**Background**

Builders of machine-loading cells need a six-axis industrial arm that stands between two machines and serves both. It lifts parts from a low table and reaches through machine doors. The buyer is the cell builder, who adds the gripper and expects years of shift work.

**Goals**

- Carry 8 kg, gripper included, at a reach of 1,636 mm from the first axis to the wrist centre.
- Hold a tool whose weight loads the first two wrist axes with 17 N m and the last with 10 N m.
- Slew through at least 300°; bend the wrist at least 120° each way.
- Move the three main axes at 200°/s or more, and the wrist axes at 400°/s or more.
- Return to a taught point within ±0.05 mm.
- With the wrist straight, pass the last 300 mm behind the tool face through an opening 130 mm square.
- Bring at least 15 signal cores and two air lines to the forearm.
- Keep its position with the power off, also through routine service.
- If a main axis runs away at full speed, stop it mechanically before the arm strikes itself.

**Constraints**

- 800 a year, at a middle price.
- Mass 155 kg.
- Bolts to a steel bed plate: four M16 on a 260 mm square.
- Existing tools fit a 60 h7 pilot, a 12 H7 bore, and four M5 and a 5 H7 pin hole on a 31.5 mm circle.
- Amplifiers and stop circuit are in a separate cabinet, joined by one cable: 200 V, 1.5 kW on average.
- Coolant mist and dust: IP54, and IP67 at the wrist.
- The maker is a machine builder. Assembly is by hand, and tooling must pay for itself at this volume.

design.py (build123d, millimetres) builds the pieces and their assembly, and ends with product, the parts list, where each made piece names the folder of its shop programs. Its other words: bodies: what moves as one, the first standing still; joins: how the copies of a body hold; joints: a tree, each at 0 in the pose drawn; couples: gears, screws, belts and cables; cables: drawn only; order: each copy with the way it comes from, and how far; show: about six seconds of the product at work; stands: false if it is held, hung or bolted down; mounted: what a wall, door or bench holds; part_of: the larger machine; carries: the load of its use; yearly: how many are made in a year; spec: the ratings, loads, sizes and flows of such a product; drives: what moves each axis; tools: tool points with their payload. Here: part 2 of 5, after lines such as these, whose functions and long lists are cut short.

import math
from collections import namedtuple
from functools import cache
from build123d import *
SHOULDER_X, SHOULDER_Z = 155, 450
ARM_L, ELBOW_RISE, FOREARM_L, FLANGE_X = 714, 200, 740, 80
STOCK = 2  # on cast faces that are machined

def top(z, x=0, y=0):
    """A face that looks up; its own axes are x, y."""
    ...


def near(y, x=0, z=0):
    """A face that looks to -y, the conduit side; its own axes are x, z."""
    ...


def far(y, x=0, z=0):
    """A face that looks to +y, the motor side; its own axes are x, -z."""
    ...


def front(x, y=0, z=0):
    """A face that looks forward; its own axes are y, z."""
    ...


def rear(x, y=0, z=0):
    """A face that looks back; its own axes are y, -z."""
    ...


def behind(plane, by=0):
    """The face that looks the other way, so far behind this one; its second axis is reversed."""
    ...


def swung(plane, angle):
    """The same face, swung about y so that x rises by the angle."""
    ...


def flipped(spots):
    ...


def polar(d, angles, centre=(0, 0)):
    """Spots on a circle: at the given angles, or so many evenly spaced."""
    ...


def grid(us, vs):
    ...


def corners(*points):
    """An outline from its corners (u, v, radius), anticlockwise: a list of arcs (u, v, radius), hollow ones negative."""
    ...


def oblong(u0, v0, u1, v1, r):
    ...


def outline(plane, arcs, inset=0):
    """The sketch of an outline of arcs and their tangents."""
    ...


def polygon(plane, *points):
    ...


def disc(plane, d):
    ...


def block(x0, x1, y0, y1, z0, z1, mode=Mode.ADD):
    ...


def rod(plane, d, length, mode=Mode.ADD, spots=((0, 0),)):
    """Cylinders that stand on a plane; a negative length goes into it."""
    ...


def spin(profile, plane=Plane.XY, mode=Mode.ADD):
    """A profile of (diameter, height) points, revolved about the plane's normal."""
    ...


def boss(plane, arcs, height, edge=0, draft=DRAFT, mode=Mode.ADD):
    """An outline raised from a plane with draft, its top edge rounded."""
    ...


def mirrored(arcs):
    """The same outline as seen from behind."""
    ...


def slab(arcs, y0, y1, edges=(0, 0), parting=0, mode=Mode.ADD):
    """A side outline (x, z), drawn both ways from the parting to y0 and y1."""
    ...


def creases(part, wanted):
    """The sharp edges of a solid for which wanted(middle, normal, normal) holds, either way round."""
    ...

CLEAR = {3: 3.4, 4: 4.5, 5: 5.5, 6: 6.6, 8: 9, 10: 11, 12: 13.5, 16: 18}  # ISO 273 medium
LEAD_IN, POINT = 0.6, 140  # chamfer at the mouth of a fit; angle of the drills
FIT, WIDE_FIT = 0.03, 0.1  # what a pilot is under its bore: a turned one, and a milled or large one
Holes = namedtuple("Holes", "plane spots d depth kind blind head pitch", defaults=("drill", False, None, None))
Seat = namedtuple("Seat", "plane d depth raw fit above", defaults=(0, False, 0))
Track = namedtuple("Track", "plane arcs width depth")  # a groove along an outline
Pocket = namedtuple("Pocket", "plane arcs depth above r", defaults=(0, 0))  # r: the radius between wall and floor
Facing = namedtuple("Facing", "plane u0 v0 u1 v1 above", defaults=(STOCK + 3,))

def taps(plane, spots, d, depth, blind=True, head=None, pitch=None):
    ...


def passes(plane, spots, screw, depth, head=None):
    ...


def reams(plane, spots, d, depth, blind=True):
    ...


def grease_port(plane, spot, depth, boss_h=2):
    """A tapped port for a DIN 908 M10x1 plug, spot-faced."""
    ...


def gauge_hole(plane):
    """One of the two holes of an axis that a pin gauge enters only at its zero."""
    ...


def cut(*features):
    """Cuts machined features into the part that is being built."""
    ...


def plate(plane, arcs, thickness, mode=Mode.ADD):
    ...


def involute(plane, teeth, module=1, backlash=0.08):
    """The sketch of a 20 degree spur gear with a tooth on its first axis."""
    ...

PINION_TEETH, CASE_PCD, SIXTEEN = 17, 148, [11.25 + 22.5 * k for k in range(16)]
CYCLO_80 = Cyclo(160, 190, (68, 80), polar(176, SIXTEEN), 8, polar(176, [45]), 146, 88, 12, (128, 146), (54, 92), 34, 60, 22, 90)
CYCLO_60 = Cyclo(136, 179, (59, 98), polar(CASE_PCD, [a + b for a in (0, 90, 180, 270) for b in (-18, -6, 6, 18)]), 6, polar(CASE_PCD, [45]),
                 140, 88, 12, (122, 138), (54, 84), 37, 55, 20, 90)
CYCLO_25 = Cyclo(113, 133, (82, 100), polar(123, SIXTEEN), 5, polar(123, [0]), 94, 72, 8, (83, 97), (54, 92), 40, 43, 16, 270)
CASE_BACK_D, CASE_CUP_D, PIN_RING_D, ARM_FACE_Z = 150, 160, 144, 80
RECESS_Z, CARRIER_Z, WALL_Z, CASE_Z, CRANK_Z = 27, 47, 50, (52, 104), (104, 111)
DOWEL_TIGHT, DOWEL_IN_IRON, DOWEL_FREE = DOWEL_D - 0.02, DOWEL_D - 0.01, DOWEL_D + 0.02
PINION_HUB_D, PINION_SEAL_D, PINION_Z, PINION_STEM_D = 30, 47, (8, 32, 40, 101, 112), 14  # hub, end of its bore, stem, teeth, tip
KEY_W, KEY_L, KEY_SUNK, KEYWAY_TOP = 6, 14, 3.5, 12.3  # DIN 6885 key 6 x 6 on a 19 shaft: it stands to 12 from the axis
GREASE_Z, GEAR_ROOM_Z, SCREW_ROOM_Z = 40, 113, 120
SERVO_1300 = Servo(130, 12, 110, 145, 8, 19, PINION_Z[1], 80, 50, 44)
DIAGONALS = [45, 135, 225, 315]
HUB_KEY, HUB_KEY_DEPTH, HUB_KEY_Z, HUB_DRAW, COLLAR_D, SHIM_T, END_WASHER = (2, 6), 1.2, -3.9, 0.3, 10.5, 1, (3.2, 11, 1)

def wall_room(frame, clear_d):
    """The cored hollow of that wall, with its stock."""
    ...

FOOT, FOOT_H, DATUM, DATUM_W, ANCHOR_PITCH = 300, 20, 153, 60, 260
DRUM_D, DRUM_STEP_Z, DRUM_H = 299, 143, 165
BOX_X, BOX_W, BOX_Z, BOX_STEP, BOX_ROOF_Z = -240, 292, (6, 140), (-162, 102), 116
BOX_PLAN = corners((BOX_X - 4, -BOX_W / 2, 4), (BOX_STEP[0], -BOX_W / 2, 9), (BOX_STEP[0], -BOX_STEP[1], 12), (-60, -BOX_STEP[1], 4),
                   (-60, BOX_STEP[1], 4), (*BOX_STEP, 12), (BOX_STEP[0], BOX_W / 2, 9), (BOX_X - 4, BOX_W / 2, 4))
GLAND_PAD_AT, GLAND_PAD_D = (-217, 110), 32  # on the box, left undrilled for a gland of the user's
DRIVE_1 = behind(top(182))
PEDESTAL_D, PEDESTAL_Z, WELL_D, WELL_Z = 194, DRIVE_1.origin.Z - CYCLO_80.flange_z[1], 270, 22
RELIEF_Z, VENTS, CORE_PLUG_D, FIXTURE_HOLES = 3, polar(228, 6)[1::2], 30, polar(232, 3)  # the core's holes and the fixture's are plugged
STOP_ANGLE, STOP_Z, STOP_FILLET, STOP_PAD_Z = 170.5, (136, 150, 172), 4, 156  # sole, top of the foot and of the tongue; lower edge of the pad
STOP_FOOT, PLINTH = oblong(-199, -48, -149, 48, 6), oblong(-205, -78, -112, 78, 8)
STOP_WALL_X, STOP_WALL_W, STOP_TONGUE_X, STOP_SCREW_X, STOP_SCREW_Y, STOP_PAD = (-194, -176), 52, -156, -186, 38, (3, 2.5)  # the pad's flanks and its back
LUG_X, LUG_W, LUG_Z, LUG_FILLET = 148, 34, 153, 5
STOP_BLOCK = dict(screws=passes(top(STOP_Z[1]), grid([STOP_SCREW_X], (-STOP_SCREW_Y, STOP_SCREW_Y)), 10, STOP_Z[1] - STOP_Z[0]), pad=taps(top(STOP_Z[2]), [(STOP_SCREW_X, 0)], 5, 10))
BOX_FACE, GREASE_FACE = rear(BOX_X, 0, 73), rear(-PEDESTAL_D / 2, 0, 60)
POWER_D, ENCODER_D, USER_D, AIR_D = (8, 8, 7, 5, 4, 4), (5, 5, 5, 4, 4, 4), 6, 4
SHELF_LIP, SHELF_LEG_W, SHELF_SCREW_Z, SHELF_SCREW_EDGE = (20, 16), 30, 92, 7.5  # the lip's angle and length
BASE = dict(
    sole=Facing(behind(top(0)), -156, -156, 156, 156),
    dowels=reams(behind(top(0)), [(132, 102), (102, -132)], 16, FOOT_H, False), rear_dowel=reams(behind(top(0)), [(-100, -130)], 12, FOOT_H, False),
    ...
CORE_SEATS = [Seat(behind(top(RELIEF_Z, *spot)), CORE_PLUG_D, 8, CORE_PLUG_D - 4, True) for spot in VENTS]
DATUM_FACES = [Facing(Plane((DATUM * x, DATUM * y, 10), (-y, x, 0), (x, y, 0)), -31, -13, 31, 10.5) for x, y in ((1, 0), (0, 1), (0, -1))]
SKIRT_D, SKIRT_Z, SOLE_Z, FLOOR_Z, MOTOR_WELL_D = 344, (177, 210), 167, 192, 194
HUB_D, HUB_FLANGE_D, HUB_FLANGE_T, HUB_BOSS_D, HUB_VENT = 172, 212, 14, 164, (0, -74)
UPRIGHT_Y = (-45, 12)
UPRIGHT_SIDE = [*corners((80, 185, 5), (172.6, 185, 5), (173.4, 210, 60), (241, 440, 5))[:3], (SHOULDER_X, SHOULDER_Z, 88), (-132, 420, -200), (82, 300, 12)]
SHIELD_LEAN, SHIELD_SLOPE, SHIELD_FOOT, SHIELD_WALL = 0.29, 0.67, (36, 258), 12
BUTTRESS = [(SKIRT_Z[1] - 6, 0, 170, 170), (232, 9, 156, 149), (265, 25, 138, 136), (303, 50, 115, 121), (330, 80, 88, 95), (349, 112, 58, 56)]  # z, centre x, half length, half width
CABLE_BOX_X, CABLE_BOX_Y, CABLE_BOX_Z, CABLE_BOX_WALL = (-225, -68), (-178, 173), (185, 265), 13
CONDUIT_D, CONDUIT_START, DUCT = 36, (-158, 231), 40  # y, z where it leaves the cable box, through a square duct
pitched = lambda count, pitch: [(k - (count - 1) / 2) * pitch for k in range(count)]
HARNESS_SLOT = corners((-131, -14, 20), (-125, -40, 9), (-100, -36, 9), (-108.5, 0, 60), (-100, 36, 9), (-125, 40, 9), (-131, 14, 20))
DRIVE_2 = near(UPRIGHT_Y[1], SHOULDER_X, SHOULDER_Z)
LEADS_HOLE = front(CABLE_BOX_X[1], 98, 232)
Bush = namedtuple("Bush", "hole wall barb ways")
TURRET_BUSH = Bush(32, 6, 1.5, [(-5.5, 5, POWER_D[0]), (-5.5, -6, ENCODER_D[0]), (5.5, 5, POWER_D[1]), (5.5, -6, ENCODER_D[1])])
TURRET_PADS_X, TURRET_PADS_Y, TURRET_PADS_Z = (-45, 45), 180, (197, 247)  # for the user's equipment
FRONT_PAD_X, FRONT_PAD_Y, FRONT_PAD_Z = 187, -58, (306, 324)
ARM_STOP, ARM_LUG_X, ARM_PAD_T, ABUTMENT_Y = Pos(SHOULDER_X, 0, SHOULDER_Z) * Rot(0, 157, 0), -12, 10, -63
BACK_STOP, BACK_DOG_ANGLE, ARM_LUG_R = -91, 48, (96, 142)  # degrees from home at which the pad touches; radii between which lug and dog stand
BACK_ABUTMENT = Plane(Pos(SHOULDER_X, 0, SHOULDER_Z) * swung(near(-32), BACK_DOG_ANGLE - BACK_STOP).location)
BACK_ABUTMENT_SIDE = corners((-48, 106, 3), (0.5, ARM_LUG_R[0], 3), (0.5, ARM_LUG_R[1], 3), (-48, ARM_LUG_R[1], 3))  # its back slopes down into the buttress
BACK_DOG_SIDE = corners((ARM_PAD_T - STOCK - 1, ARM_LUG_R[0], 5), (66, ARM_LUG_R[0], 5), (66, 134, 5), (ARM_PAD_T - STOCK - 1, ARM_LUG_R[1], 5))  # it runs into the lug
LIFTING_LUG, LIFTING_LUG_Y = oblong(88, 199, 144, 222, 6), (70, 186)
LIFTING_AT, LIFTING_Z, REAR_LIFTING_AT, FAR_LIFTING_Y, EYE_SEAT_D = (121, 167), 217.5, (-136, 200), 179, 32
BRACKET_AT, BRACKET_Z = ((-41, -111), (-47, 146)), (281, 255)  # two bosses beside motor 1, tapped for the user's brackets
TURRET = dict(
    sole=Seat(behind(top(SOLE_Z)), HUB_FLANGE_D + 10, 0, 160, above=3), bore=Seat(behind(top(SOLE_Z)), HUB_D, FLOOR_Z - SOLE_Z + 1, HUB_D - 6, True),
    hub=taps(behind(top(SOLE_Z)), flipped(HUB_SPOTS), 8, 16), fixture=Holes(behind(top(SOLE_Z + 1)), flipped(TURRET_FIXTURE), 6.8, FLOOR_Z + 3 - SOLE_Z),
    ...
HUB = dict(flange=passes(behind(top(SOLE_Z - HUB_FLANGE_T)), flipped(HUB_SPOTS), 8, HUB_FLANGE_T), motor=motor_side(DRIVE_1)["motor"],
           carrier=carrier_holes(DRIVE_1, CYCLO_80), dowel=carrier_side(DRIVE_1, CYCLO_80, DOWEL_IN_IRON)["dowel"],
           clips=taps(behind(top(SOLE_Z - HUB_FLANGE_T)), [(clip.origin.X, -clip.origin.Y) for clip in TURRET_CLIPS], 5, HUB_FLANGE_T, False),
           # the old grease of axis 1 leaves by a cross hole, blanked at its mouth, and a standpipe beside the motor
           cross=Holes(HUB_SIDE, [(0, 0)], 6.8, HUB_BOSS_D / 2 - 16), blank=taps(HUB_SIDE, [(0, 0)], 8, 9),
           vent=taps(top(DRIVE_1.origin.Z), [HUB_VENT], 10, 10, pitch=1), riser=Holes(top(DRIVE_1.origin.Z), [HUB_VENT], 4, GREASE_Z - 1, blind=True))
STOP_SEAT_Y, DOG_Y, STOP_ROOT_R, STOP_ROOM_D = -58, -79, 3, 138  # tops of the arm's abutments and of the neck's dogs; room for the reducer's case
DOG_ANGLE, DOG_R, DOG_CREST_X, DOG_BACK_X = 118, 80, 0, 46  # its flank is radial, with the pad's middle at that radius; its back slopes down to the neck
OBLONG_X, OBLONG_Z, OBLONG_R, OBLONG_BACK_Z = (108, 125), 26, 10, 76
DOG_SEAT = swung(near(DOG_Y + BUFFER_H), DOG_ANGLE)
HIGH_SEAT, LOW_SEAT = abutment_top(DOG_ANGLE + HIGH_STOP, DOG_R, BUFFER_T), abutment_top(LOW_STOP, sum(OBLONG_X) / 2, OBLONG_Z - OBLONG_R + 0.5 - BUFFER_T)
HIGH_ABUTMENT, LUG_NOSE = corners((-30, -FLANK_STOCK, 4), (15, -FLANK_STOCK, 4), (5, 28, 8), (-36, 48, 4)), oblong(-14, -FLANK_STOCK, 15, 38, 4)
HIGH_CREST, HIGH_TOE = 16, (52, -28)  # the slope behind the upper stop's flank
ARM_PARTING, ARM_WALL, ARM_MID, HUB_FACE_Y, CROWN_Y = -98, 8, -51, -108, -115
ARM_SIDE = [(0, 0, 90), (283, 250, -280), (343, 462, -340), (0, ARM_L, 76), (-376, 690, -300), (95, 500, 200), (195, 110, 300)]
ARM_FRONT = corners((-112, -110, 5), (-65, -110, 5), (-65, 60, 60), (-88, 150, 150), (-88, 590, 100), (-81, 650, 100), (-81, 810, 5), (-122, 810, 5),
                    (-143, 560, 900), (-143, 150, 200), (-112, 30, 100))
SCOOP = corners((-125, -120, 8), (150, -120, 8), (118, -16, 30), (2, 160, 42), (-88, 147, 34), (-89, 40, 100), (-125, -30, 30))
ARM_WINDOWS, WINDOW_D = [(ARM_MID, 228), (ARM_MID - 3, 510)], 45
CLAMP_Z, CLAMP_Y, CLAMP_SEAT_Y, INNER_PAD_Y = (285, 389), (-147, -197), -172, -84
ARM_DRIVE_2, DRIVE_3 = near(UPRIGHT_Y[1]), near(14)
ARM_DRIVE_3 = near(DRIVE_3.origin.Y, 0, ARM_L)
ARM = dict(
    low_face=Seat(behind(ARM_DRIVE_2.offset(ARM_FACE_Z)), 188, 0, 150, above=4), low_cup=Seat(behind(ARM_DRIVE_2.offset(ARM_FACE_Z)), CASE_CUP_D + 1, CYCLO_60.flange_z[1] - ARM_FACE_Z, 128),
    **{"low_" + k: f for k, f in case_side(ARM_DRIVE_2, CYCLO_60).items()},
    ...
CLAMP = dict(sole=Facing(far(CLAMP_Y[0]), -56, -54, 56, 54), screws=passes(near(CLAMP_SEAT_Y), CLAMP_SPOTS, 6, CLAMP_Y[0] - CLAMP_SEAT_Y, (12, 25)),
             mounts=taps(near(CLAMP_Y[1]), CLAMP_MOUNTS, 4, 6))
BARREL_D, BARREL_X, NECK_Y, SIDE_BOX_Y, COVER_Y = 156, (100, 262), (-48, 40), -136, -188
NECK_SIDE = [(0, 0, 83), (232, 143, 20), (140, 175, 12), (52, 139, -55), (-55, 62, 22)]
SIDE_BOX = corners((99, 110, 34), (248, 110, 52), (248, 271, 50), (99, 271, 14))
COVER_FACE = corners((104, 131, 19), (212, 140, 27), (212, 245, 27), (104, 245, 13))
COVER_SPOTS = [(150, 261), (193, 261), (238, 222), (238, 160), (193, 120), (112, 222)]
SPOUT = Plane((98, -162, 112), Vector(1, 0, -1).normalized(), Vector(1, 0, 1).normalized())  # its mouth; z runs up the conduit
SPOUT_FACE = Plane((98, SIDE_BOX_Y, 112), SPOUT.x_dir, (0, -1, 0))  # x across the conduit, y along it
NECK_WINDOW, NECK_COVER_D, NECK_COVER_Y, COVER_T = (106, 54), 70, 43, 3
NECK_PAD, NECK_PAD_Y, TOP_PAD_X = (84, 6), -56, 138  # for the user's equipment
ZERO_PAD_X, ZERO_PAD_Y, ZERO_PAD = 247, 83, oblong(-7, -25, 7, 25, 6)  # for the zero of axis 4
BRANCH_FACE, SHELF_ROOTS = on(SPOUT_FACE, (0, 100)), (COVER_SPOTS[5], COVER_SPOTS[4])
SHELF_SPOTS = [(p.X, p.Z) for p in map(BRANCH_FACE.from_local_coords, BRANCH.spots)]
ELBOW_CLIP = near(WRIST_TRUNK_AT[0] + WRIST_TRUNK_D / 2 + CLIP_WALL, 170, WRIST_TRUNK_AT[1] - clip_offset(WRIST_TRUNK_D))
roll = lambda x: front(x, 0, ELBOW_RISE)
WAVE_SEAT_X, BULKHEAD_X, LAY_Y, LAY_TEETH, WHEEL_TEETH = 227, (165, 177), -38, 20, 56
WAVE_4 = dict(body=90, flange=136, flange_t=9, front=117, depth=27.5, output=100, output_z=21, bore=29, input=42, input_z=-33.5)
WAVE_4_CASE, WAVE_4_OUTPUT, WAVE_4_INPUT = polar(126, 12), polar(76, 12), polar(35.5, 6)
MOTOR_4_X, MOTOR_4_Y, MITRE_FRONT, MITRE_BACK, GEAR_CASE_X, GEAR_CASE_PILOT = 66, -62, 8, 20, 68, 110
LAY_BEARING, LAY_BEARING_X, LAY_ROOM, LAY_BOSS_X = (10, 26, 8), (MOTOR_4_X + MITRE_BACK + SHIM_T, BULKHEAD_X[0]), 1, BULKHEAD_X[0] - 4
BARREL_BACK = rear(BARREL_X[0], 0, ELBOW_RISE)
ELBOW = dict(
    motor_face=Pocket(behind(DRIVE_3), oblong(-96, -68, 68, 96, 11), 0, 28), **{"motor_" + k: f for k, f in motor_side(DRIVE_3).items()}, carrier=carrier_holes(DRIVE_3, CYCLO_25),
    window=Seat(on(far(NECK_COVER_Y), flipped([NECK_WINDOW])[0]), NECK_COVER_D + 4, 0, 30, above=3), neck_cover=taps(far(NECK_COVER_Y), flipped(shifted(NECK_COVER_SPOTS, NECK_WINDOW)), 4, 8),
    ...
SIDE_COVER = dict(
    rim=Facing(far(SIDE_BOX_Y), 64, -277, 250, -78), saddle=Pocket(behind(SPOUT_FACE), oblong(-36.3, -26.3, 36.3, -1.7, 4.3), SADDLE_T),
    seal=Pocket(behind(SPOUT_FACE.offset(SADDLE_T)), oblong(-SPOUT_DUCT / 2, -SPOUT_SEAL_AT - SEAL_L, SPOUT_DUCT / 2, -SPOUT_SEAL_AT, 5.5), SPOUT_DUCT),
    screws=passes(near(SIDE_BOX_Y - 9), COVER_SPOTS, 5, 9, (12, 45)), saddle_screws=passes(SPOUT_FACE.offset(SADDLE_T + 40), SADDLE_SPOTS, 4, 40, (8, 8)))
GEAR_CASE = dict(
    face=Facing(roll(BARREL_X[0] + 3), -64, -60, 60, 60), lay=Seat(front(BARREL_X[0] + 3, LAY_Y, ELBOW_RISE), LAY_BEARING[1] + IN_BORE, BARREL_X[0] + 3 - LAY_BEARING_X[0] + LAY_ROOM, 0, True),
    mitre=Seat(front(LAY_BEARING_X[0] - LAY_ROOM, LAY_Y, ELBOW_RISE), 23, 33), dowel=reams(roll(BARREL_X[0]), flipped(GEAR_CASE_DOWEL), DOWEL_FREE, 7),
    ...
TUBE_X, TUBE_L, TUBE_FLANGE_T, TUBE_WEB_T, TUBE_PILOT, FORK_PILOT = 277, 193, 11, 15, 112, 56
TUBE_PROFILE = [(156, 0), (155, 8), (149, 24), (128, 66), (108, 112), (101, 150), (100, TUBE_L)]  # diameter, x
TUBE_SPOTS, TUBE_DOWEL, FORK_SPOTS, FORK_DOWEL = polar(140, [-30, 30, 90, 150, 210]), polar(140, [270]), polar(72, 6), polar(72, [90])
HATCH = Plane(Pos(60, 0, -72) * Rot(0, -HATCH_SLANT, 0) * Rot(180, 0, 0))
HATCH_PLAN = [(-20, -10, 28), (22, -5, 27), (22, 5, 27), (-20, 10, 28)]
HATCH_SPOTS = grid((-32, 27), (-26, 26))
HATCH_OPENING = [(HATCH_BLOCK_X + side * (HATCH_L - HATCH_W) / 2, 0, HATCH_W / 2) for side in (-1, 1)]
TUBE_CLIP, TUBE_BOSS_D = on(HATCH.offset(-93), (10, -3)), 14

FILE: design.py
ROLL_WEB_X, SLEEVE_FLANGE_D, SLEEVE_SPOTS = WAVE_SEAT_X + WAVE_4["output_z"] + 10, 43, polar(35, 3)
ROLL = dict(output=passes(front(ROLL_WEB_X), WAVE_4_OUTPUT, 4, 10), tube=taps(front(TUBE_X), TUBE_SPOTS, 6, 14, False), dowel=reams(front(TUBE_X), TUBE_DOWEL, DOWEL_TIGHT, 7),
            sleeve=taps(front(ROLL_WEB_X), SLEEVE_SPOTS, 3, 6), zero=gauge_hole(far(BARREL_D / 2 + 1, TUBE_X - 7)))
TUBE = dict(
    back=Facing(rear(0), -80, -80, 80, 80, 4), pilot=Seat(rear(0), TUBE_PILOT, 6, 106, True), dowel=reams(rear(0), flipped(TUBE_DOWEL), DOWEL_FREE, 7),
    nose=Facing(front(TUBE_L), -52, -52, 52, 52, 4), fork=Seat(front(TUBE_L), FORK_PILOT, 4, 46, True), fork_screws=passes(front(TUBE_L), FORK_SPOTS, 5, TUBE_WEB_T),
    way=Seat(front(TUBE_L - 4), 52, TUBE_WEB_T, 46), web=Seat(rear(TUBE_L - TUBE_WEB_T), 86, 0, above=4),
    fork_dowel=reams(front(TUBE_L), FORK_DOWEL, DOWEL_FREE, 7), screws=passes(front(TUBE_FLANGE_T), TUBE_SPOTS, 6, TUBE_FLANGE_T, (16, 70)),
    pad=Facing(HATCH, -50, -40, 52, 40), hatch=taps(HATCH, HATCH_SPOTS, 4, 7), clip=taps(TUBE_CLIP, [(0, 0)], 5, 10, head=(TUBE_BOSS_D + 4, 3)))

# the fork and all that follows is drawn about the wrist centre
FORK_X, FORK_Y, FORK_GAP, BELT_FLOOR_Y, COVER_H = TUBE_X + TUBE_L - FOREARM_L, 45, 35, 39, 10
FORK_NOSE_R = 40
FORK_SIDE = [(0, 0, FORK_NOSE_R), *corners((0, FORK_NOSE_R, 5), (-95, 48, 300), (-208, 48, 90), (-255, 27, 12), (-255, -27, 12), (-208, -48, 90), (-95, -48, 300),
                                           (0, -FORK_NOSE_R, 5))[1:-1]]
FORK_THROAT = corners((-51, 0, 16), (-111, -60, 5), (60, -60, 5), (60, 60, 5), (-111, 60, 5))
FORK_SCREWS, FORK_PADS = [*grid([-28], (-33, 33)), *grid([-113], (-43.5, 43.5)), *grid([-245], (-18, 18))], (-40, -230)
# belts of axes 5 and 6, GT3 of 3 mm pitch, 6 wide: teeth of the motor's pulley, of the driven one and of the belt. At the drives' peaks they
# pull 55 and 81 N, of 120 allowed
BELT_PITCH, BELT_W, BELT_Y, PULLEY_W, PLATE_T = 3, 6, 46, 8, 2.5
BELT_5, BELT_6, FLANGED = (32, 30, 161), (36, 30, 116), 30  # one pulley of each belt has flanges; the belt slips on over the other
PULLEY_HUB_Y = (40, 47.5)


def centres(belt):
    """The distance between the pulleys at which the belt is taut."""
    r1, r2 = (n * BELT_PITCH / (2 * math.pi) for n in belt[:2])
    free = belt[2] * BELT_PITCH - math.pi * (r1 + r2)
    return (free + math.sqrt(free ** 2 - 8 * (r1 - r2) ** 2)) / 4


def belt_room(nose_r):
    return [(0, 0, nose_r), *corners((0, nose_r, 5), (-42, 20, 12), (-82, 20, 7), (-98, 37, 8), (-218, 37, 8), (-237, 24, 8), (-237, -24, 8), (-218, -37, 8),
                                     (-98, -37, 8), (-82, -20, 7), (-42, -20, 12), (0, -nose_r, 5))[1:-1]]


MOTOR_5_FACE, MOTOR_6_FACE = near(-BELT_FLOOR_Y, -centres(BELT_5)), far(BELT_FLOOR_Y, -centres(BELT_6))
PLATE_SPOTS, PIVOT_SPOTS, PIVOT_FLANGE_D, SLEEVE_PILOT = grid((-12, 12), (-32, 32)), polar(57, 8), 64, 40
# axis 5 has a flat strain wave unit of size 20 (pitch circle 51); its circular spline lies in the cheek, its bearing in the wrist body
RING_D, RING_SUNK, UNIT_D, UNIT_OUTPUT_D, UNIT_SPOTS, CHEEK_Y = 70, 4, 56, 40, polar(63, 8), (-29.5, 33)
FORK_BUSH = Bush(22, 15, 0.5, [(0, 0, USER_D), *[(*spot, AIR_D) for spot in polar(13, 6)]])  # it seals and grips the leads that enter the fork
USER_FACE, AIR_PORTS, PORT_ROOF_Z = top(48, -156), grid((-204, -193), [-20]), 37  # the roof is thick under the outlets
FORK = dict(
    back=Facing(rear(FORK_X - 3), -52, -52, 52, 52, 6), tube=taps(rear(FORK_X), FORK_SPOTS, 5, 11), dowel=reams(rear(FORK_X), flipped(FORK_DOWEL), DOWEL_TIGHT, 7),
    bush=Holes(rear(FORK_X - 3), [(0, 0)], FORK_BUSH.hole, FORK_BUSH.wall),
    zero=gauge_hole(top(52, -120)),  # its gauge also takes the flange's pilot and pin hole, for axes 5 and 6
    user=Pocket(USER_FACE, oblong(-22, -22, 22, 22, 6), 0, 4), user_seat=Seat(USER_FACE, 24, 4), user_thread=taps(USER_FACE.offset(-4), [(0, 0)], 16, 7, False, pitch=1.5),
    user_screws=taps(USER_FACE, grid((-16, 16), (-16, 16)), 3, 6), air=taps(top(47), AIR_PORTS, 5, 47 - PORT_ROOF_Z, False, (8, 5)))
FORK_SIDES = [dict(
    face=Facing(side(way * FORK_Y), FORK_X - 4, -52, FORK_NOSE_R + 4, 52, 7), room=Pocket(side(way * FORK_Y), belt_room(d / 2 + 1), FORK_Y - BELT_FLOOR_Y),
    plate=taps(motor, PLATE_SPOTS, 4, 9, False), cover=taps(side(way * FORK_Y), FORK_SCREWS, 3, 7))
    for side, way, d, motor in ((near, -1, RING_D, MOTOR_5_FACE), (far, 1, PIVOT_FLANGE_D, MOTOR_6_FACE))]
FORK_SIDES[0].update(bore=Seat(near(-BELT_FLOOR_Y), RING_D, RING_SUNK, 0, True), way=Seat(near(RING_SUNK - BELT_FLOOR_Y), UNIT_D + 1, 7),
                     unit=taps(near(RING_SUNK - BELT_FLOOR_Y), UNIT_SPOTS, 3, 6, False))
FORK_SIDES[1].update(bore=Seat(far(BELT_FLOOR_Y), SLEEVE_PILOT, 7, 0, True), unit=taps(far(BELT_FLOOR_Y), PIVOT_SPOTS, 3, 6.5, False))
# An O-ring of soft 1.5 cord lies in a milled groove of each cover, inside its screws and 23 % squeezed. At the nose, where the fork's land is
# narrowest (R36 to R40.3), it bears on R37.5
CORD_D, CORD_GROOVE, CORD_WAY = 1.5, (2, 1.15), [(u, v, r + 2.4) for u, v, r in belt_room(35.1)]
FORK_COVER = dict(rim=Facing(far(-FORK_Y), -257, -50, FORK_NOSE_R + 2, 50), groove=Track(far(-FORK_Y), CORD_WAY, *CORD_GROOVE),
                  screws=passes(near(-FORK_Y - 6), FORK_SCREWS, 3, 6, (6, 5)), mounts=taps(near(-FORK_Y - 12), grid(FORK_PADS, (-10, 10)), 4, 7, False))

# ---------------------------------------------------------------- wrist
# The neck is the housing of axis 6's strain wave unit, of size 17 with a full cup; it is screwed to the wrist body's front
WRIST_Y, WRIST_R, NECK_X, NECK_FLANGE_T, NECK_PILOT, NECK_D, NOSE_D, NOSE_X, OUTPUT_5_Y, OUTPUT_6_X = (-28, 31.5), 33.5, 32, 6, 32, 61, 67, 69, -17, 70
NOSE_SPOTS, NECK_SPOTS = grid((-19.5, 19.5), (-29, 29)), grid((-13.5, 13.5), (-29.5, 29.5))
# Seven M4 on hardened washers, at 6 kN each, hold 83 N m of axis 5 by friction, against its peak of 44; a dowel lies flush under the mitre gear
OUTPUT_5_PCD, OUTPUT_5_WEB = 26.5, 4
OUTPUT_5_SPOTS, OUTPUT_5_DOWEL = polar(OUTPUT_5_PCD, [180 + turn for turn in pitched(7, 37)]), polar(OUTPUT_5_PCD, [0])
PIVOT_BEARING, PIVOT_Y, BEVEL_BEARING = (25, 37, 7), 19, (8, 16, 5)  # 6805 and 688
BEVEL_BEARING_Y = (MITRE_BACK + SHIM_T, PULLEY_HUB_Y[0] - BEVEL_BEARING[2])
WRIST = dict(
    drive_face=Facing(near(WRIST_Y[0]), -36, -36, 38, 36), drive_room=Seat(near(WRIST_Y[0]), UNIT_D + 2, OUTPUT_5_Y - 2 - WRIST_Y[0]), drive=Seat(near(OUTPUT_5_Y - 2), UNIT_OUTPUT_D, 2, 0, True),
    pivot_face=Facing(far(WRIST_Y[1]), -36, -36, 38, 36), pivot=Seat(far(WRIST_Y[1]), PIVOT_BEARING[1], WRIST_Y[1] - PIVOT_Y, 0, True),
    room=Seat(far(PIVOT_Y), 35, PIVOT_Y - OUTPUT_5_Y - OUTPUT_5_WEB, 0), output=passes(far(OUTPUT_5_Y + OUTPUT_5_WEB), OUTPUT_5_SPOTS, 4, OUTPUT_5_WEB),
    dowel=reams(near(OUTPUT_5_Y), OUTPUT_5_DOWEL, DOWEL_TIGHT, OUTPUT_5_WEB, False),
    nose=Facing(front(NECK_X), -35, -35, 35, 35, 4), unit=Seat(front(NECK_X), NECK_PILOT, 6, 0, True), way=Seat(front(NECK_X - 6), 24, 16),
    neck=passes(rear(NECK_X - 6), NECK_SPOTS, 3, 6, (9, 50)), grease=grease_port(top(WRIST_R - 2), (0, 0), 16, 3), outlet=grease_port(behind(top(2 - WRIST_R)), (0, 0), 16, 3))
FLANGE_D, FLANGE_BORE, TOOL_PCD = 60, 12, 31.5
FLANGE_SPOTS = polar(36, [a + b for a in (0, 90, 180, 270) for b in (-22.5, 0, 22.5) if a + b != 270])
FLANGE = dict(screws=passes(front(FLANGE_X - 3.5), FLANGE_SPOTS, 3, 6.5, (6, 3.5)), tool=taps(front(FLANGE_X), polar(TOOL_PCD, DIAGONALS), 5, 10, False),
              pin=reams(front(FLANGE_X), polar(TOOL_PCD, [270]), 5, 6))


# ================================================================ castings
# Each has an outer body, the room that its cores leave, and the faces that are machined.
def machined(body, room, features):
    with BuildPart() as piece:
        add(body)
        if room:
            add(room, mode=Mode.SUBTRACT)
        cut(*features)
    return piece.part


@cache
def base_body():
    sole = behind(top(FOOT_H))
    with BuildPart() as drum:
        spin([(0, 0), (DRUM_D + 30, 0), (DRUM_D + 30, FOOT_H - 0.3), (DRUM_D - 5, FOOT_H - 0.3), (DRUM_D - 8.5, DRUM_STEP_Z - 1), (DRUM_D - 11, DRUM_STEP_Z + 1),
              (DRUM_D - 12, DRUM_H + STOCK), (0, DRUM_H + STOCK)])
        fillet(drum.edges().filter_by(GeomType.CIRCLE).filter_by_position(Axis.Z, 1, FOOT_H).sort_by(SortBy.RADIUS)[0], 7)
        plate(top(0), oblong(*[side * (FOOT / 2 - 2.6) for side in (-1, -1, 1, 1)], 12), DRUM_H + 10, Mode.INTERSECT)
    with BuildPart() as base:
        boss(sole, oblong(-FOOT / 2, -FOOT / 2, FOOT / 2, FOOT / 2, 14), FOOT_H + STOCK, draft=1)
        fillet(base.faces().sort_by(Axis.Z)[-1].edges(), 2.5)
        for angle in (-90, 0, 90):
            boss(sole.offset(2.6).rotated((0, 0, angle)), oblong(120, -DATUM_W / 2, DATUM + STOCK, DATUM_W / 2, 2), FOOT_H + STOCK - 2.6, draft=1)
        add(drum.part)
        boss(top(17), BOX_PLAN, BOX_Z[1] - 17, 3, draft=1)
        boss(behind(top(17)), BOX_PLAN, 17 - BOX_Z[0], draft=1)
        boss(top(BOX_Z[1] - 4), PLINTH, STOP_Z[1] - BOX_Z[1] + 4, 2)
        spin([(0, -1), (GLAND_PAD_D + 2, -1), (GLAND_PAD_D - 1, 2), (0, 2)], top(BOX_Z[1], *GLAND_PAD_AT))
        rod(top(-STOCK), 264, STOCK + RELIEF_Z, Mode.SUBTRACT)  # the sole is relieved, with a channel to each side
        block(-DATUM_W / 2 + 6, DATUM_W / 2 - 6, -160, 160, -STOCK, RELIEF_Z, Mode.SUBTRACT)
    return base.part


@cache
def base_room():
    # the harness well round the pedestal, the pedestal's grease room and the connector box
    lip = PEDESTAL_Z + STOCK
    with BuildPart() as room:
        plate(rear(-173, 0, 73), oblong(-130, -53, 130, 53, 10), 80)
        plate(top(BOX_ROOF_Z), PLINTH, 20, Mode.SUBTRACT)  # the roof is thick under the stop
        spin([(0, 26), (138, 26), (150, 32), (152, 60), (156, 70), (156, lip), (PEDESTAL_D, lip), (PEDESTAL_D, 28), (PEDESTAL_D + 12, WELL_Z), (WELL_D - 12, WELL_Z),
              (WELL_D, 28), (WELL_D - 4, 180), (0, 180)])
        plate(rear(-104, 0, 73), oblong(-90, 73 - BOX_ROOF_Z, 90, 73 - WELL_Z, 10), 71)
        plate(top(WELL_Z), centred((6, SHELF_LEG_W / 2 + 3), 3, (GREASE_FACE.origin.X - STOCK + 6, 0)), lip - WELL_Z, Mode.SUBTRACT)  # pad of the shelf and the grease union
        rod(top(0), CORE_PLUG_D - 4, 26, spots=VENTS)
    return room.part


def make_base():
    return machined(base_body(), base_room(), [*BASE.values(), *DATUM_FACES, *CORE_SEATS])


def tongue_corner(x, side, pad=0):
    """A point of the stop's flank, or of the pad on it, which lies parallel to the lug's when they meet."""
    angle = math.radians(180 - STOP_ANGLE)
    return x, side * (-x * math.sin(angle) - LUG_W / 2 - STOP_PAD[0] + pad) / math.cos(angle)

def stop_plan():
    (back, root), half = STOP_WALL_X, STOP_WALL_W / 2
    return [(back, -half, 4), (root, -half, 4), (*tongue_corner(root, -1), 6), (*tongue_corner(STOP_TONGUE_X, -1), 2),
            (*tongue_corner(STOP_TONGUE_X, 1), 2), (*tongue_corner(root, 1), 6), (root, half, 4), (back, half, 4)]


def make_stop_block():
    sole, foot, crest = STOP_Z
    with BuildPart() as stop:
        plate(top(sole), STOP_FOOT, foot - sole)
        plate(top(foot), corners(*stop_plan()), crest - foot)
        fillet(stop.faces().filter_by(Plane.XY).sort_by(Axis.Z)[1].inner_wires()[0].edges(), STOP_FILLET)
        cut(*STOP_BLOCK.values())
    return stop.part


def cable_box_plan(back, side=0):
    y0, y1 = CABLE_BOX_Y[0] - side, CABLE_BOX_Y[1]
    return corners((back + 56, y0, 16), (CABLE_BOX_X[1], y0, 16), (CABLE_BOX_X[1], y1, 16), (back + 58, y1, 20), (back - 34, 0, 265))


def shield_section(z, d):
    return disc(top(z, SHIELD_LEAN * (z - SKIRT_Z[1])), d)


def buttress_sections(wall=0):
    circle = Face(Wire.make_circle(1))
    return [top(z - wall, x) * circle.transform_geometry(Matrix([[a - wall, 0, 0, 0], [0, b - wall, 0, 0], [0, 0, 1, 0]])) for z, x, a, b in BUTTRESS]


@cache
def turret_body():
    low, high = SKIRT_Z
    with BuildPart() as shield:  # it leans forward and guards motors 1 and 2
        loft([shield_section(z, SKIRT_D) for z in (high, 420)], ruled=True)
        extrude(polygon(near(0), (20, high), (260, high), (260, SHIELD_FOOT[1] + SHIELD_SLOPE * (260 - SHIELD_FOOT[0])), SHIELD_FOOT, (20, SHIELD_FOOT[1])), 200, dir=(0, 1, 0),
                mode=Mode.INTERSECT)
        fillet(creases(shield.part, lambda at, a, b: 0.5 < a.Z < 0.95 and at.Y > 20 and b.Z < 0.1), 5)
    with BuildPart() as buttress:
        loft(buttress_sections())
        fillet(buttress.faces().sort_by(Axis.Z)[-1].edges(), 8)
        with BuildPart(mode=Mode.PRIVATE) as blend:  # into the upright
            add(buttress.part)
            block(-250, 300, UPRIGHT_Y[0] + 0.5, 200, 150, 420)
            fillet([edge for edge in blend.edges(Select.NEW) if (edge @ 0.5).Z > SKIRT_Z[1]], 12)
            boss(near(0), UPRIGHT_SIDE, 70, draft=5, mode=Mode.INTERSECT)
        add(blend.part)
        block(CABLE_BOX_X[1] - 20, 250, -200, -20, 200, 400, Mode.INTERSECT)
        block(-200, CABLE_BOX_X[1] + 3, -200, 0, CABLE_BOX_Z[1], 400, Mode.SUBTRACT)
    with BuildPart() as lug:  # stop of axis 1
        half, root = LUG_W / 2, LUG_W / 2 + LUG_FILLET + 2
        plate(front(LUG_X), corners((-half, LUG_Z, 3), (half, LUG_Z, 3), (half, low, LUG_FILLET), (root, low + 0.3, 0.5), (root, low + 9, 1), (-root, low + 9, 1), (-root, low + 0.3, 0.5),
                                    (-half, low, LUG_FILLET)), SKIRT_D / 2 - LUG_X)
        rod(top(LUG_Z - 1), SKIRT_D - 0.6, 40, Mode.INTERSECT)
    with BuildPart() as turret:
        spin([(0, SOLE_Z - STOCK), (HUB_FLANGE_D + 4, SOLE_Z - STOCK), (HUB_FLANGE_D + 8, SOLE_Z + 1), (300, SOLE_Z + 1), (306, low), (SKIRT_D - 6, low), (SKIRT_D, low + 3),
              (SKIRT_D, high), (0, high)])
        add(shield.part)
        add(buttress.part)
        slab(UPRIGHT_SIDE, UPRIGHT_Y[0], UPRIGHT_Y[1] + STOCK, (9, 5))
        loft([outline(top(CABLE_BOX_Z[0]), cable_box_plan(CABLE_BOX_X[0] + 20, STOCK)), outline(top(CABLE_BOX_Z[1] + STOCK), cable_box_plan(CABLE_BOX_X[0], STOCK))], ruled=True)
        block(-90, 40, 120, CABLE_BOX_Y[1], CABLE_BOX_Z[0], SHIELD_FOOT[1] - 1)
        boss(near(-80), corners((-90, 183, 4), (34, 183, 4), (34, 207, 4), (2, 207, 4), (2, 296, 9), (-64, 263, 4), (-90, 263, 4)), 100, draft=1)  # duct of the conduit
        for x in TURRET_PADS_X:
            boss(far(TURRET_PADS_Y - 30), mirrored(oblong(x - 14, TURRET_PADS_Z[0] - 14, x + 14, TURRET_PADS_Z[1] + 14, 12)), 30, 2)
        for face, arcs in ((near(-LIFTING_LUG_Y[0]), LIFTING_LUG), (far(LIFTING_LUG_Y[0]), mirrored(LIFTING_LUG))):
            boss(face, arcs, LIFTING_LUG_Y[1] - LIFTING_LUG_Y[0], 4)
        add(lug.part)
        for face in (near(CABLE_BOX_Y[0], *REAR_LIFTING_AT), far(FAR_LIFTING_Y, *REAR_LIFTING_AT)):  # seats of the rear eyebolts
            spin([(0, -20), (EYE_SEAT_D + 2.5, -20), (EYE_SEAT_D + 1, STOCK), (0, STOCK)], face)
        boss(top(BRACKET_Z[0] - 24), [(*BRACKET_AT[0], 12), (BRACKET_AT[0][0], BRACKET_AT[0][1] + 26, 13)], 24 + STOCK, 2)
        boss(Plane(ARM_STOP * near(-32).location), oblong(ARM_LUG_X + ARM_PAD_T - 0.5, ARM_LUG_R[0], ARM_LUG_X + ARM_PAD_T + 34, 122, 4), -32 - ABUTMENT_Y, 2)  # stop of axis 2
        boss(BACK_ABUTMENT, BACK_ABUTMENT_SIDE, BACK_ABUTMENT.origin.Y - ABUTMENT_Y, 2)  # its rear stop
        boss(near(FRONT_PAD_Y + 33), oblong(FRONT_PAD_X - 11, FRONT_PAD_Z[0] - 10, FRONT_PAD_X + 11, FRONT_PAD_Z[1] + 10, 8), 33, 2)
        boss(near(0, SHOULDER_X, SHOULDER_Z), oblong(-15, 78, 15, 89.5, 4), 38, 1)  # round the grease port
    return turret.part


@cache
def turret_room():
    # motor well and bay, the cable box with its ways, and the bore of axis 2
    with BuildPart() as bay:
        loft([shield_section(z, SKIRT_D - 2 * SHIELD_WALL) for z in (FLOOR_Z, 420)], ruled=True)
        block(-57, 260, UPRIGHT_Y[1] + STOCK, 159, FLOOR_Z, 420, Mode.INTERSECT)
        plate(top(FLOOR_Z), [(*BRACKET_AT[1], 12), (BRACKET_AT[1][0] - 14, BRACKET_AT[1][1] + 14, 18)], 100, Mode.SUBTRACT)
    with BuildPart() as box:
        loft([outline(top(z), cable_box_plan(back), CABLE_BOX_WALL) for z, back in ((FLOOR_Z + 4, CABLE_BOX_X[0] + 17), (CABLE_BOX_Z[1] + 20, CABLE_BOX_X[0] - 5))], ruled=True)
        rod(top(0), MOTOR_WELL_D + 18, 400, Mode.SUBTRACT)
        for y in (CABLE_BOX_Y[0], CABLE_BOX_Y[1]):  # behind the lifting threads
            rod(near(y + 35, *REAR_LIFTING_AT), 28, 70, Mode.SUBTRACT)
        plate(top(150), HARNESS_SLOT, 50)
        plate(near(CONDUIT_START[0] + DUCT / 2), oblong(-112, CONDUIT_START[1] - DUCT / 2, 60, CONDUIT_START[1] + DUCT / 2, 8), 50)
    with BuildPart() as vault:  # under the buttress
        loft(buttress_sections(SHIELD_WALL))
        plate(top(FLOOR_Z), oblong(-50, -124, 140, UPRIGHT_Y[0] + 4, 16), 200, Mode.INTERSECT)
    with BuildPart() as room:
        rod(top(FLOOR_Z), MOTOR_WELL_D, 170)
        add(vault.part)
        rod(LEADS_HOLE.offset(14), TURRET_BUSH.hole, -CABLE_BOX_WALL - 18)
        rod(top(150), HUB_D - 6, 50)
        add(bay.part)
        add(box.part)
        add(wall_room(DRIVE_2, CASE_BACK_D + 8))
        plate(far(-31), mirrored(corners((112, 206, 10), (152, 206, 10), (190, 352, 10), (112, 352, 10))), 50)
    return room.part


def make_turret():
    return machined(turret_body(), turret_room(), TURRET.values())


def arm_abutments():
    """Of axis 3's stops: the one under the hub, which slopes down to the arm's front edge, and the nose of the lug"""
    height, section = STOP_SEAT_Y - ARM_PARTING, Plane(HIGH_SEAT.origin, -HIGH_SEAT.y_dir, HIGH_SEAT.x_dir)
    with BuildPart() as abutments:
        boss(HIGH_SEAT.offset(-height), mirrored(HIGH_ABUTMENT), height, 2)
        extrude(polygon(section, (HIGH_CREST, 0), HIGH_TOE, (HIGH_TOE[0], 0)), 50, both=True, mode=Mode.SUBTRACT)
        spin([(0, 0), (STOP_ROOM_D, 0), (STOP_ROOM_D + 1, height + 1), (0, height + 1)], far(ARM_PARTING, 0, ARM_L), Mode.SUBTRACT)
        boss(LOW_SEAT.offset(-height), LUG_NOSE, height, 2)
    return abutments.part


@cache
def arm_body():
    with BuildPart() as rib:  # behind the stop
        boss(far(ARM_PARTING), mirrored(oblong(-42, 130, -29, 196, 5)), 48)
        extrude(polygon(front(0), (-50.5, 140), (-94, 198), (-40, 198), (-40, 140)), 60, both=True, mode=Mode.SUBTRACT)
    with BuildPart() as arm:
        slab(ARM_SIDE, -150, -55, parting=ARM_PARTING)
        extrude(outline(front(0), ARM_FRONT), 150, both=True, mode=Mode.INTERSECT)
        fillet(creases(arm.part, lambda at, a, b: a.Y < -0.8), 13)
        fillet(creases(arm.part, lambda at, a, b: a.Y > 0.8), 5)
        boss(far(-160), mirrored(SCOOP), 160 + HUB_FACE_Y, 5, draft=4, mode=Mode.SUBTRACT)
        spin([(0, 0), (115, 0), (113, 5), (107, 7.6), (96, 8), (0, 8)], near(CROWN_Y + 8))
        boss(far(-150), mirrored(corners((-74, 566, 14), (-32, 566, 14), (20, 666, 11), (-56, 668, 11))), 46, 5, draft=5, mode=Mode.SUBTRACT)  # upper scoop
        boss(far(ARM_PARTING), mirrored(oblong(-60, ARM_LUG_R[0], ARM_LUG_X + STOCK + 1, ARM_LUG_R[1], 5)), 50, 2)  # forward stop of axis 2
        boss(swung(far(ARM_PARTING), BACK_DOG_ANGLE), mirrored(BACK_DOG_SIDE), 50, 2)  # its rear stop
        add(rib.part)
        boss(far(ARM_PARTING), mirrored(oblong(-64, 570, -20, 622, 5)), 41, 2)  # lug for a dog that the user may fit, to shorten the range of axis 3
        add(arm_abutments())
        for z in CLAMP_Z:
            boss(near(-125), oblong(ARM_MID - 52, z - 48, ARM_MID + 52, z + 48, 7), 24)
            boss(far(ARM_PARTING), mirrored(oblong(ARM_MID - 52, z - 31, ARM_MID + 52, z + 31, 5)), INNER_PAD_Y - ARM_PARTING, 1)
        for x, z in polar(176, [18, -66]) + polar(150, [-22, 148], (0, ARM_L)):  # zero marks
            slab(oblong(x - 6, z - 6, x + 6, z + 6, 5), -105, -89, (1.5, 1.5), ARM_PARTING)
    return arm.part


@cache
def arm_room():
    # the hollow of the waist behind its two windows, and the grease rooms of the hubs
    with BuildPart() as room:
        extrude(outline(near(-96), ARM_SIDE, ARM_WALL + 1), 37, dir=(0, -1, 0))
        extrude(outline(front(0), oblong(-140, 172, -90, 552, 3)), 150, both=True, mode=Mode.INTERSECT)
        fillet(creases(room.part, lambda at, a, b: abs(a.Y) > 0.9), 8)
        for x in (ARM_MID - 62, ARM_MID + 34):  # walls for the clamps' screws
            plate(near(-90), oblong(x, 252, x + 28, 422, 8), 50, Mode.SUBTRACT)
        rod(far(-105), WINDOW_D, 30, spots=flipped(ARM_WINDOWS))
        for frame, size in ((ARM_DRIVE_2, CYCLO_60), (ARM_DRIVE_3, CYCLO_25)):
            spin([(0, size.flange_z[1] - 10), (size.body - 3, size.flange_z[1] - 10), (size.body - 6, GEAR_ROOM_Z - STOCK), (0, GEAR_ROOM_Z - STOCK)], frame)
        spin([(0, ARM_FACE_Z - 10), (CASE_CUP_D - 3, ARM_FACE_Z - 10), (CASE_CUP_D - 4, CYCLO_60.flange_z[1] - STOCK), (0, CYCLO_60.flange_z[1] - STOCK)], ARM_DRIVE_2)
    return room.part


def make_lower_arm():
    return machined(arm_body(), arm_room(), ARM.values())


@cache
def clamp_body():
    y0, y1 = CLAMP_Y[0] + STOCK, CLAMP_Y[1]
    with BuildPart() as clamp:
        boss(near(y0), [(-44, -41, 9), (0, -80, -48), (44, -41, 9), (44, 41, 9), (0, 80, -48), (-44, 41, 9)], y0 - y1, draft=2)
        extrude(outline(top(0), corners((-60, y0 + 5, 1), (-52, -166, 14), (-35, y1, 9), (35, y1, 9), (52, -166, 14), (60, y0 + 5, 1))), 60, both=True, mode=Mode.INTERSECT)
        extrude(outline(front(0), corners((y0 + 5, -60, 1), (y0 + 5, 60, 1), (-172, 49, 20), (y1 - 1, 33, 12), (y1 - 1, -33, 12), (-172, -49, 20))), 60, both=True, mode=Mode.INTERSECT)
    return clamp.part


@cache
def clamp_room():
    with BuildPart() as channel:
        extrude(outline(top(0), [(-19, CLAMP_Y[0] + 8, 1), (0, -167, 18.5), (19, CLAMP_Y[0] + 8, 1)]), 60, both=True)
    return channel.part


def make_conduit_clamp():
    return machined(clamp_body(), clamp_room(), CLAMP.values())


def neck_dog():
    """Of axis 3's upper stop, on a sole that carries the pad's foot; its root spreads inward under the reducer's screws"""
    sole, (x, z, _), r = near(NECK_Y[0] + 12), NECK_SIDE[-1], 20
    flank = lambda z: (z * math.cos(math.radians(DOG_ANGLE)) - STOCK - 1) / math.sin(math.radians(DOG_ANGLE))
    room = corners((20, DOG_Y - 3, 1), (STOP_ROOM_D / 2 + 0.5, DOG_Y - 3, 1), (STOP_ROOM_D / 2, NECK_Y[0] - 12, 12), (40, NECK_Y[0] + 20, 1), (20, NECK_Y[0] + 20, 1))
    with BuildPart() as dog:
        boss(sole, corners((flank(z - r), z - r, 4), (DOG_BACK_X, z - r, 4), (DOG_BACK_X, z + r, 4), (flank(z + r), z + r, 4)), sole.origin.Y - DOG_Y, 2)
        extrude(polygon(top(0), (DOG_CREST_X, DOG_Y), (DOG_BACK_X, DOG_Y), (DOG_BACK_X, sole.origin.Y)), 90, dir=(0, 0, 1), mode=Mode.SUBTRACT)
        boss(sole, [(x, z, r), (DOG_CREST_X, z, r)], sole.origin.Y - DOG_SEAT.origin.Y + STOCK)
        revolve(outline(top(0), room), Axis.Y, mode=Mode.SUBTRACT)
    return dog.part


def oblong_boss():
    """It carries the user's equipment, and is the dog of axis 3's lower stop."""
    (x0, x1), z, r = OBLONG_X, OBLONG_Z, OBLONG_R
    with BuildPart() as dog:
        loft([outline(near(NECK_Y[0] + 12), oblong(x0 - r, z - r, x1 + r, OBLONG_BACK_Z, r)), outline(near(DOG_Y), oblong(x0 - r, z - r, x1 + r, z + r + 2, r), 1)], ruled=True)
        fillet(dog.faces().sort_by(Axis.Y)[0].edges(), 2)
    return dog.part


@cache
def elbow_body():
    with BuildPart() as elbow:
        slab(NECK_SIDE, *NECK_Y, (12, 15))
        rod(roll(BARREL_X[0] - 40), BARREL_D, BARREL_X[1] - BARREL_X[0] + 80)
        fillet(elbow.edges(Select.NEW), 12)
        boss(near(0), [(u - 2 * (u < 150), v, r) for u, v, r in SIDE_BOX], STOCK - SIDE_BOX_Y, draft=1)
        fillet(elbow.edges(Select.NEW), 10)
        rod(roll(BARREL_X[0] - STOCK), BARREL_D + 26, -50, Mode.SUBTRACT)
        rod(roll(BARREL_X[1] + STOCK), BARREL_D + 26, 50, Mode.SUBTRACT)
        boss(near(DRIVE_3.origin.Y + STOCK + 30), oblong(-100, -100, 67, 67, 12), 30, mode=Mode.SUBTRACT)  # bed of motor 3
        spin([(0, 0), (NECK_COVER_D + 2, 0), (NECK_COVER_D, 25), (0, 25)], far(NECK_COVER_Y + STOCK - 25, *NECK_WINDOW))
        slab(oblong(TOP_PAD_X - 12, ELBOW_RISE + 50, TOP_PAD_X + 12, ELBOW_RISE + 83, 4), -59, 59, (3, 3))  # equipment pad
        spin([(0, 0), (22, 0), (20, 16), (0, 16)], near(NECK_PAD_Y + 16, *NECK_PAD))
        add(oblong_boss())
        fillet(elbow.edges(Select.NEW), STOP_ROOT_R)
        add(neck_dog())
        boss(near(-24), oblong(54, -44, 74, -32, 5), 32, 2)  # zero mark of axis 3
        boss(far(ZERO_PAD_Y - 11, ZERO_PAD_X, ELBOW_RISE), ZERO_PAD, 11, 2, draft=3)
    return elbow.part


@cache
def elbow_room():
    # the barrel's rooms before and behind the bulkhead, the side box and the neck
    with BuildPart() as box:
        extrude(outline(near(-56), SIDE_BOX, 11), 90, dir=(0, -1, 0))
        rod(near(-50), 17, 100, Mode.SUBTRACT, COVER_SPOTS)
        rod(roll(BULKHEAD_X[0] - 6), 136, 120, Mode.SUBTRACT)
        rod(roll(WAVE_SEAT_X - 17), BARREL_D + 2, 60, Mode.SUBTRACT)
        rod(ELBOW_CLIP.offset(STOCK), 15, -30, Mode.SUBTRACT)
        for root, tip in zip(SHELF_ROOTS, SHELF_SPOTS):
            plate(near(SIDE_BOX_Y + 12), [(*root, 8), (*tip, 6)], 30, Mode.SUBTRACT)
    with BuildPart() as room:
        spin([(0, 90), (104, 90), (104, 116), (134, 122), (134, 156), (118, BULKHEAD_X[0]), (0, BULKHEAD_X[0])], roll(0))
        rod(front(LAY_BOSS_X - STOCK, LAY_Y, ELBOW_RISE), 32, 10, Mode.SUBTRACT)
        spin([(0, BULKHEAD_X[1]), (104, BULKHEAD_X[1]), (104, 196), (86, 198), (86, WAVE_SEAT_X + STOCK), (134, WAVE_SEAT_X + STOCK), (134, 270), (0, 270)], roll(0))
        plate(near(-30), oblong(114, 205, 152, 250, 8), 40)  # way of the wrist trunk, over the layshaft
        add(box.part)
        plate(far(-37), mirrored(corners((88, -2, 8), (208, 118, 8), (160, 128, 8), (156, 170, 8), (120, 170, 8), (118, 116, 14), (88, 84, 8))), 66)
        rod(far(20, *NECK_WINDOW), 44, 32)
        add(wall_room(DRIVE_3, CYCLO_25.body + 6))
    return room.part


def make_elbow_housing():
    return machined(elbow_body(), elbow_room(), ELBOW.values())


@cache
def side_cover_body():
    with BuildPart() as cover:
        loft([outline(near(SIDE_BOX_Y + STOCK), SIDE_BOX, 2), outline(near(SIDE_BOX_Y - 6), SIDE_BOX, 2.5), outline(near(COVER_Y), COVER_FACE)], ruled=True)
        fillet(cover.faces().sort_by(Axis.Y)[0].edges(), 9)
        boss(SPOUT_FACE.offset(-STOCK), oblong(-43, -2, 43, 42, 5), 54, 3)
    return cover.part


@cache
def side_cover_room():
    with BuildPart() as room:
        loft([outline(near(SIDE_BOX_Y + STOCK), SIDE_BOX, 7), outline(near(COVER_Y + 5), COVER_FACE, 5)], ruled=True)
        fillet(room.faces().sort_by(Axis.Y)[0].edges(), 4)
        for x, z in COVER_SPOTS:
            spin([(0, 0), (17, 0), (21, 56), (0, 56)], near(SIDE_BOX_Y + STOCK, x, z), Mode.SUBTRACT)
        boss(behind(SPOUT_FACE.offset(53)), mirrored(oblong(-46, -4, 46, 32, 5)), 53 + STOCK, mode=Mode.SUBTRACT)
        extrude(outline(SPOUT.offset(-4), [(-18, 32, 1), (0, 0, CONDUIT_D / 2), (18, 32, 1)]), 52, dir=SPOUT.z_dir)  # bed of the conduit
    return room.part


def make_elbow_cover():
    return machined(side_cover_body(), side_cover_room(), SIDE_COVER.values())


@cache
def gear_case_body():
    face = BARREL_BACK.offset(-3 - STOCK)
    with BuildPart() as case:
        boss(face, [(0.01, 0, 75), (MOTOR_4_Y + 2, 39, 5), (MOTOR_4_Y + 2, -39, 5)], BARREL_X[0] + 3 + STOCK - GEAR_CASE_X, 6)
        boss(face, oblong(MOTOR_4_Y - 4, -33, -22, 33, 4), BARREL_X[0] + 3 + STOCK - MOTOR_4_X + 31, 3, draft=1)
    return case.part


@cache
def gear_case_room():  # for the harness to turn in
    with BuildPart() as room:
        boss(BARREL_BACK.offset(-3 - STOCK), oblong(-14, -36, 46, 36, 28), 28, 5, draft=3)
    return room.part


def spigot(face, d, height, reach):
    """Leaves a pilot standing on a machined face."""
    spin([(d, 0), (2 * reach, 0), (2 * reach, height + 5), (d - 2 * LEAD_IN, height + 5), (d - 2 * LEAD_IN, height), (d, height - LEAD_IN)], face, Mode.SUBTRACT)


def make_gear_case():
    with BuildPart() as case:
        add(gear_case_body())
        add(gear_case_room(), mode=Mode.SUBTRACT)
        spigot(roll(BARREL_X[0]), GEAR_CASE_PILOT - WIDE_FIT, 3, 85)
        cut(*GEAR_CASE.values())
    return case.part


@cache
def tube_body():
    with BuildPart() as tube:
        with BuildSketch(Plane.XZ):
            with BuildLine():
                Spline(*[(x, d / 2) for d, x in TUBE_PROFILE])
                Polyline((0, TUBE_PROFILE[0][0] / 2), (-STOCK, TUBE_PROFILE[0][0] / 2), (-STOCK - 1.5, 0), (TUBE_L + STOCK + 1.5, 0), (TUBE_L + STOCK, 50), (TUBE_L, 50))
            make_face()
        revolve(axis=Axis.X)
        boss(HATCH.offset(-34), [(u, v, r + 6.5) for u, v, r in HATCH_PLAN], 34 + STOCK, draft=10.5)
        fillet(tube.edges(Select.NEW), 10)
    return tube.part


@cache
def tube_room():
    with BuildPart() as room:
        spin([(0, -8), (106, -8), (106, 62), (90, 128), (88, TUBE_L - TUBE_WEB_T - STOCK), (46, TUBE_L - TUBE_WEB_T - STOCK), (46, TUBE_L + 8), (0, TUBE_L + 8)], front(0))
        plate(HATCH.offset(-30), HATCH_OPENING, 36)
        fillet(room.edges(Select.NEW), 3)  # the leads slide over this rim
        spin([(0, -40), (TUBE_BOSS_D + 4, -40), (TUBE_BOSS_D, STOCK), (0, STOCK)], TUBE_CLIP, Mode.SUBTRACT)
    return room.part


def make_forearm_tube():
    return machined(tube_body(), tube_room(), TUBE.values())

@cache
def fork_body():
    with BuildPart() as fork:
        slab([(0, 0, FORK_NOSE_R + 2), *[(u, v, r + 3) for u, v, r in FORK_SIDE[1:]]], -FORK_Y - STOCK, FORK_Y + STOCK, (4, 4))
        spin([(0, -7), (100, -3 - STOCK), (100, 40), (90, 85), (0, 85)], front(FORK_X))
        plate(near(FORK_GAP), FORK_THROAT, 2 * FORK_GAP, Mode.SUBTRACT)
        spin([(0, 0), (RING_D + 9, 0), (RING_D + 2, FORK_GAP + CHEEK_Y[0]), (0, FORK_GAP + CHEEK_Y[0])], far(-FORK_GAP))  # the cheeks are thick for their threads
        spin([(0, 0), (PIVOT_FLANGE_D + 6, 0), (PIVOT_FLANGE_D + 2, FORK_GAP - CHEEK_Y[1]), (0, FORK_GAP - CHEEK_Y[1])], near(FORK_GAP))
    return fork.part


@cache
def fork_room():
    # the bay of motors 5 and 6
    with BuildPart() as room:
        plate(near(31), corners((-258, -30, 8), (-215, -42, 30), (-94, -42, 12), (-94, 42, 12), (-215, 42, 30), (-258, 30, 8)), 62)
        fillet(creases(room.part, lambda at, a, b: abs(a.Y) > 0.9), 4)
        plate(near(40), oblong(-213, PORT_ROOF_Z, -133, 60, 4), 80, Mode.SUBTRACT)
        plate(near(52), oblong(-234, -27, -97, 27, 6), 104)
    return room.part


def make_fork():
    with BuildPart() as fork:
        add(fork_body())
        add(fork_room(), mode=Mode.SUBTRACT)
        spigot(rear(FORK_X), FORK_PILOT - WIDE_FIT, 3, 60)
        cut(*FORK.values(), *[f for side in FORK_SIDES for f in side.values()])
    return fork.part


@cache
def fork_cover_body():
    with BuildPart() as cover:
        boss(near(STOCK - FORK_Y), FORK_SIDE, COVER_H + STOCK, 6, draft=2)
        for x in FORK_PADS:
            boss(near(-FORK_Y - 6), oblong(x - 7, -18, x + 7, 18, 6.5), 6, 1, draft=5)
    return cover.part


@cache
def fork_cover_room():  # over the belt
    with BuildPart() as room:
        boss(near(STOCK - FORK_Y), belt_room(22), COVER_H + STOCK - 3.5, 2, draft=2)
    return room.part


def make_fork_cover():
    return machined(fork_cover_body(), fork_cover_room(), FORK_COVER.values())


@cache
def wrist_body():
    with BuildPart() as wrist:
        slab([(0, 0, WRIST_R), (NECK_X, 3 - WRIST_R, 3), (NECK_X, WRIST_R - 3, 3)], WRIST_Y[0] - STOCK, WRIST_Y[1] + STOCK, (2, 2))
    return wrist.part


def make_wrist_body():
    return machined(wrist_body(), None, WRIST.values())


# ================================================================ turned pieces
# A profile is a list of (diameter, height): the outside from bottom to top, and the bore from bottom to top.
def turned(profile, plane=Plane.XY):
    outside, bore = profile
    return spin(outside + (bore[::-1] or [(0, outside[-1][1]), (0, outside[0][1])]), plane)


HUB_TOP, HUB_SEAT = DRIVE_1.origin.Z, DRIVE_1.origin.Z - CARRIER_Z
HUB_PROFILE = (
    [(HUB_BOSS_D - 2, HUB_SEAT - 3), (HUB_BOSS_D, HUB_SEAT - 2), (HUB_BOSS_D, SOLE_Z - HUB_FLANGE_T), (HUB_FLANGE_D - 2, SOLE_Z - HUB_FLANGE_T), (HUB_FLANGE_D, SOLE_Z - HUB_FLANGE_T + 1),
     (HUB_FLANGE_D, SOLE_Z), (HUB_D - WIDE_FIT, SOLE_Z), (HUB_D - WIDE_FIT, HUB_TOP - 1), (HUB_D - 2, HUB_TOP)],
    [(CYCLO_80.carrier + 1.2, HUB_SEAT - 3), (CYCLO_80.carrier, HUB_SEAT - 2.4), (CYCLO_80.carrier, HUB_SEAT), (36, HUB_SEAT), (36, HUB_TOP - RECESS_Z - 8),
     (PINION_SEAL_D, HUB_TOP - RECESS_Z - 8), (PINION_SEAL_D, HUB_TOP - RECESS_Z - 1), (PINION_SEAL_D + 1.2, HUB_TOP - RECESS_Z), (SERVO_1300.pilot, HUB_TOP - RECESS_Z),
     (SERVO_1300.pilot, HUB_TOP - LEAD_IN), (SERVO_1300.pilot + 1.2, HUB_TOP)])


def make_turret_hub():
    with BuildPart() as hub:
        turned(HUB_PROFILE)
        cut(*HUB.values())
    return hub.part


PINION_RELIEF_D, PINION_RELIEF_W = 26, 3  # the slotting tool and the wheel run out in it


def pinion_profile(stock=0):
    hub, bore, stem, teeth, tip = PINION_Z
    d, shaft = PINION_HUB_D + stock, SERVO_1300.shaft + 0.02 - stock
    return ([(d - 1, hub), (d, hub + 0.5), (d, stem - 3), (d - 2, stem), (PINION_STEM_D, stem), (PINION_STEM_D, teeth), (PINION_TEETH + 2, teeth), (PINION_TEETH + 2, tip)],
            [(shaft + 1, hub), (shaft, hub + 0.5), (shaft, bore - PINION_RELIEF_W), (PINION_RELIEF_D, bore - PINION_RELIEF_W), (PINION_RELIEF_D, bore),
             (CLEAR[6], bore), (CLEAR[6], tip)])


def hobbed(teeth, z0, z1, plane=Plane.XY):
    """Cuts the gaps of module 1 teeth into a blank."""
    extrude(disc(plane.offset(z0), teeth + 6) - involute(plane.offset(z0), teeth), z1 - z0, dir=plane.z_dir, mode=Mode.SUBTRACT)


def make_input_pinion():
    with BuildPart() as pinion:
        turned(pinion_profile())
        block(0, KEYWAY_TOP, -KEY_W / 2, KEY_W / 2, PINION_Z[0], PINION_Z[1] - 1, Mode.SUBTRACT)  # DIN 6885 keyway, slotted square
        hobbed(PINION_TEETH, *PINION_Z[3:])
    return pinion.part
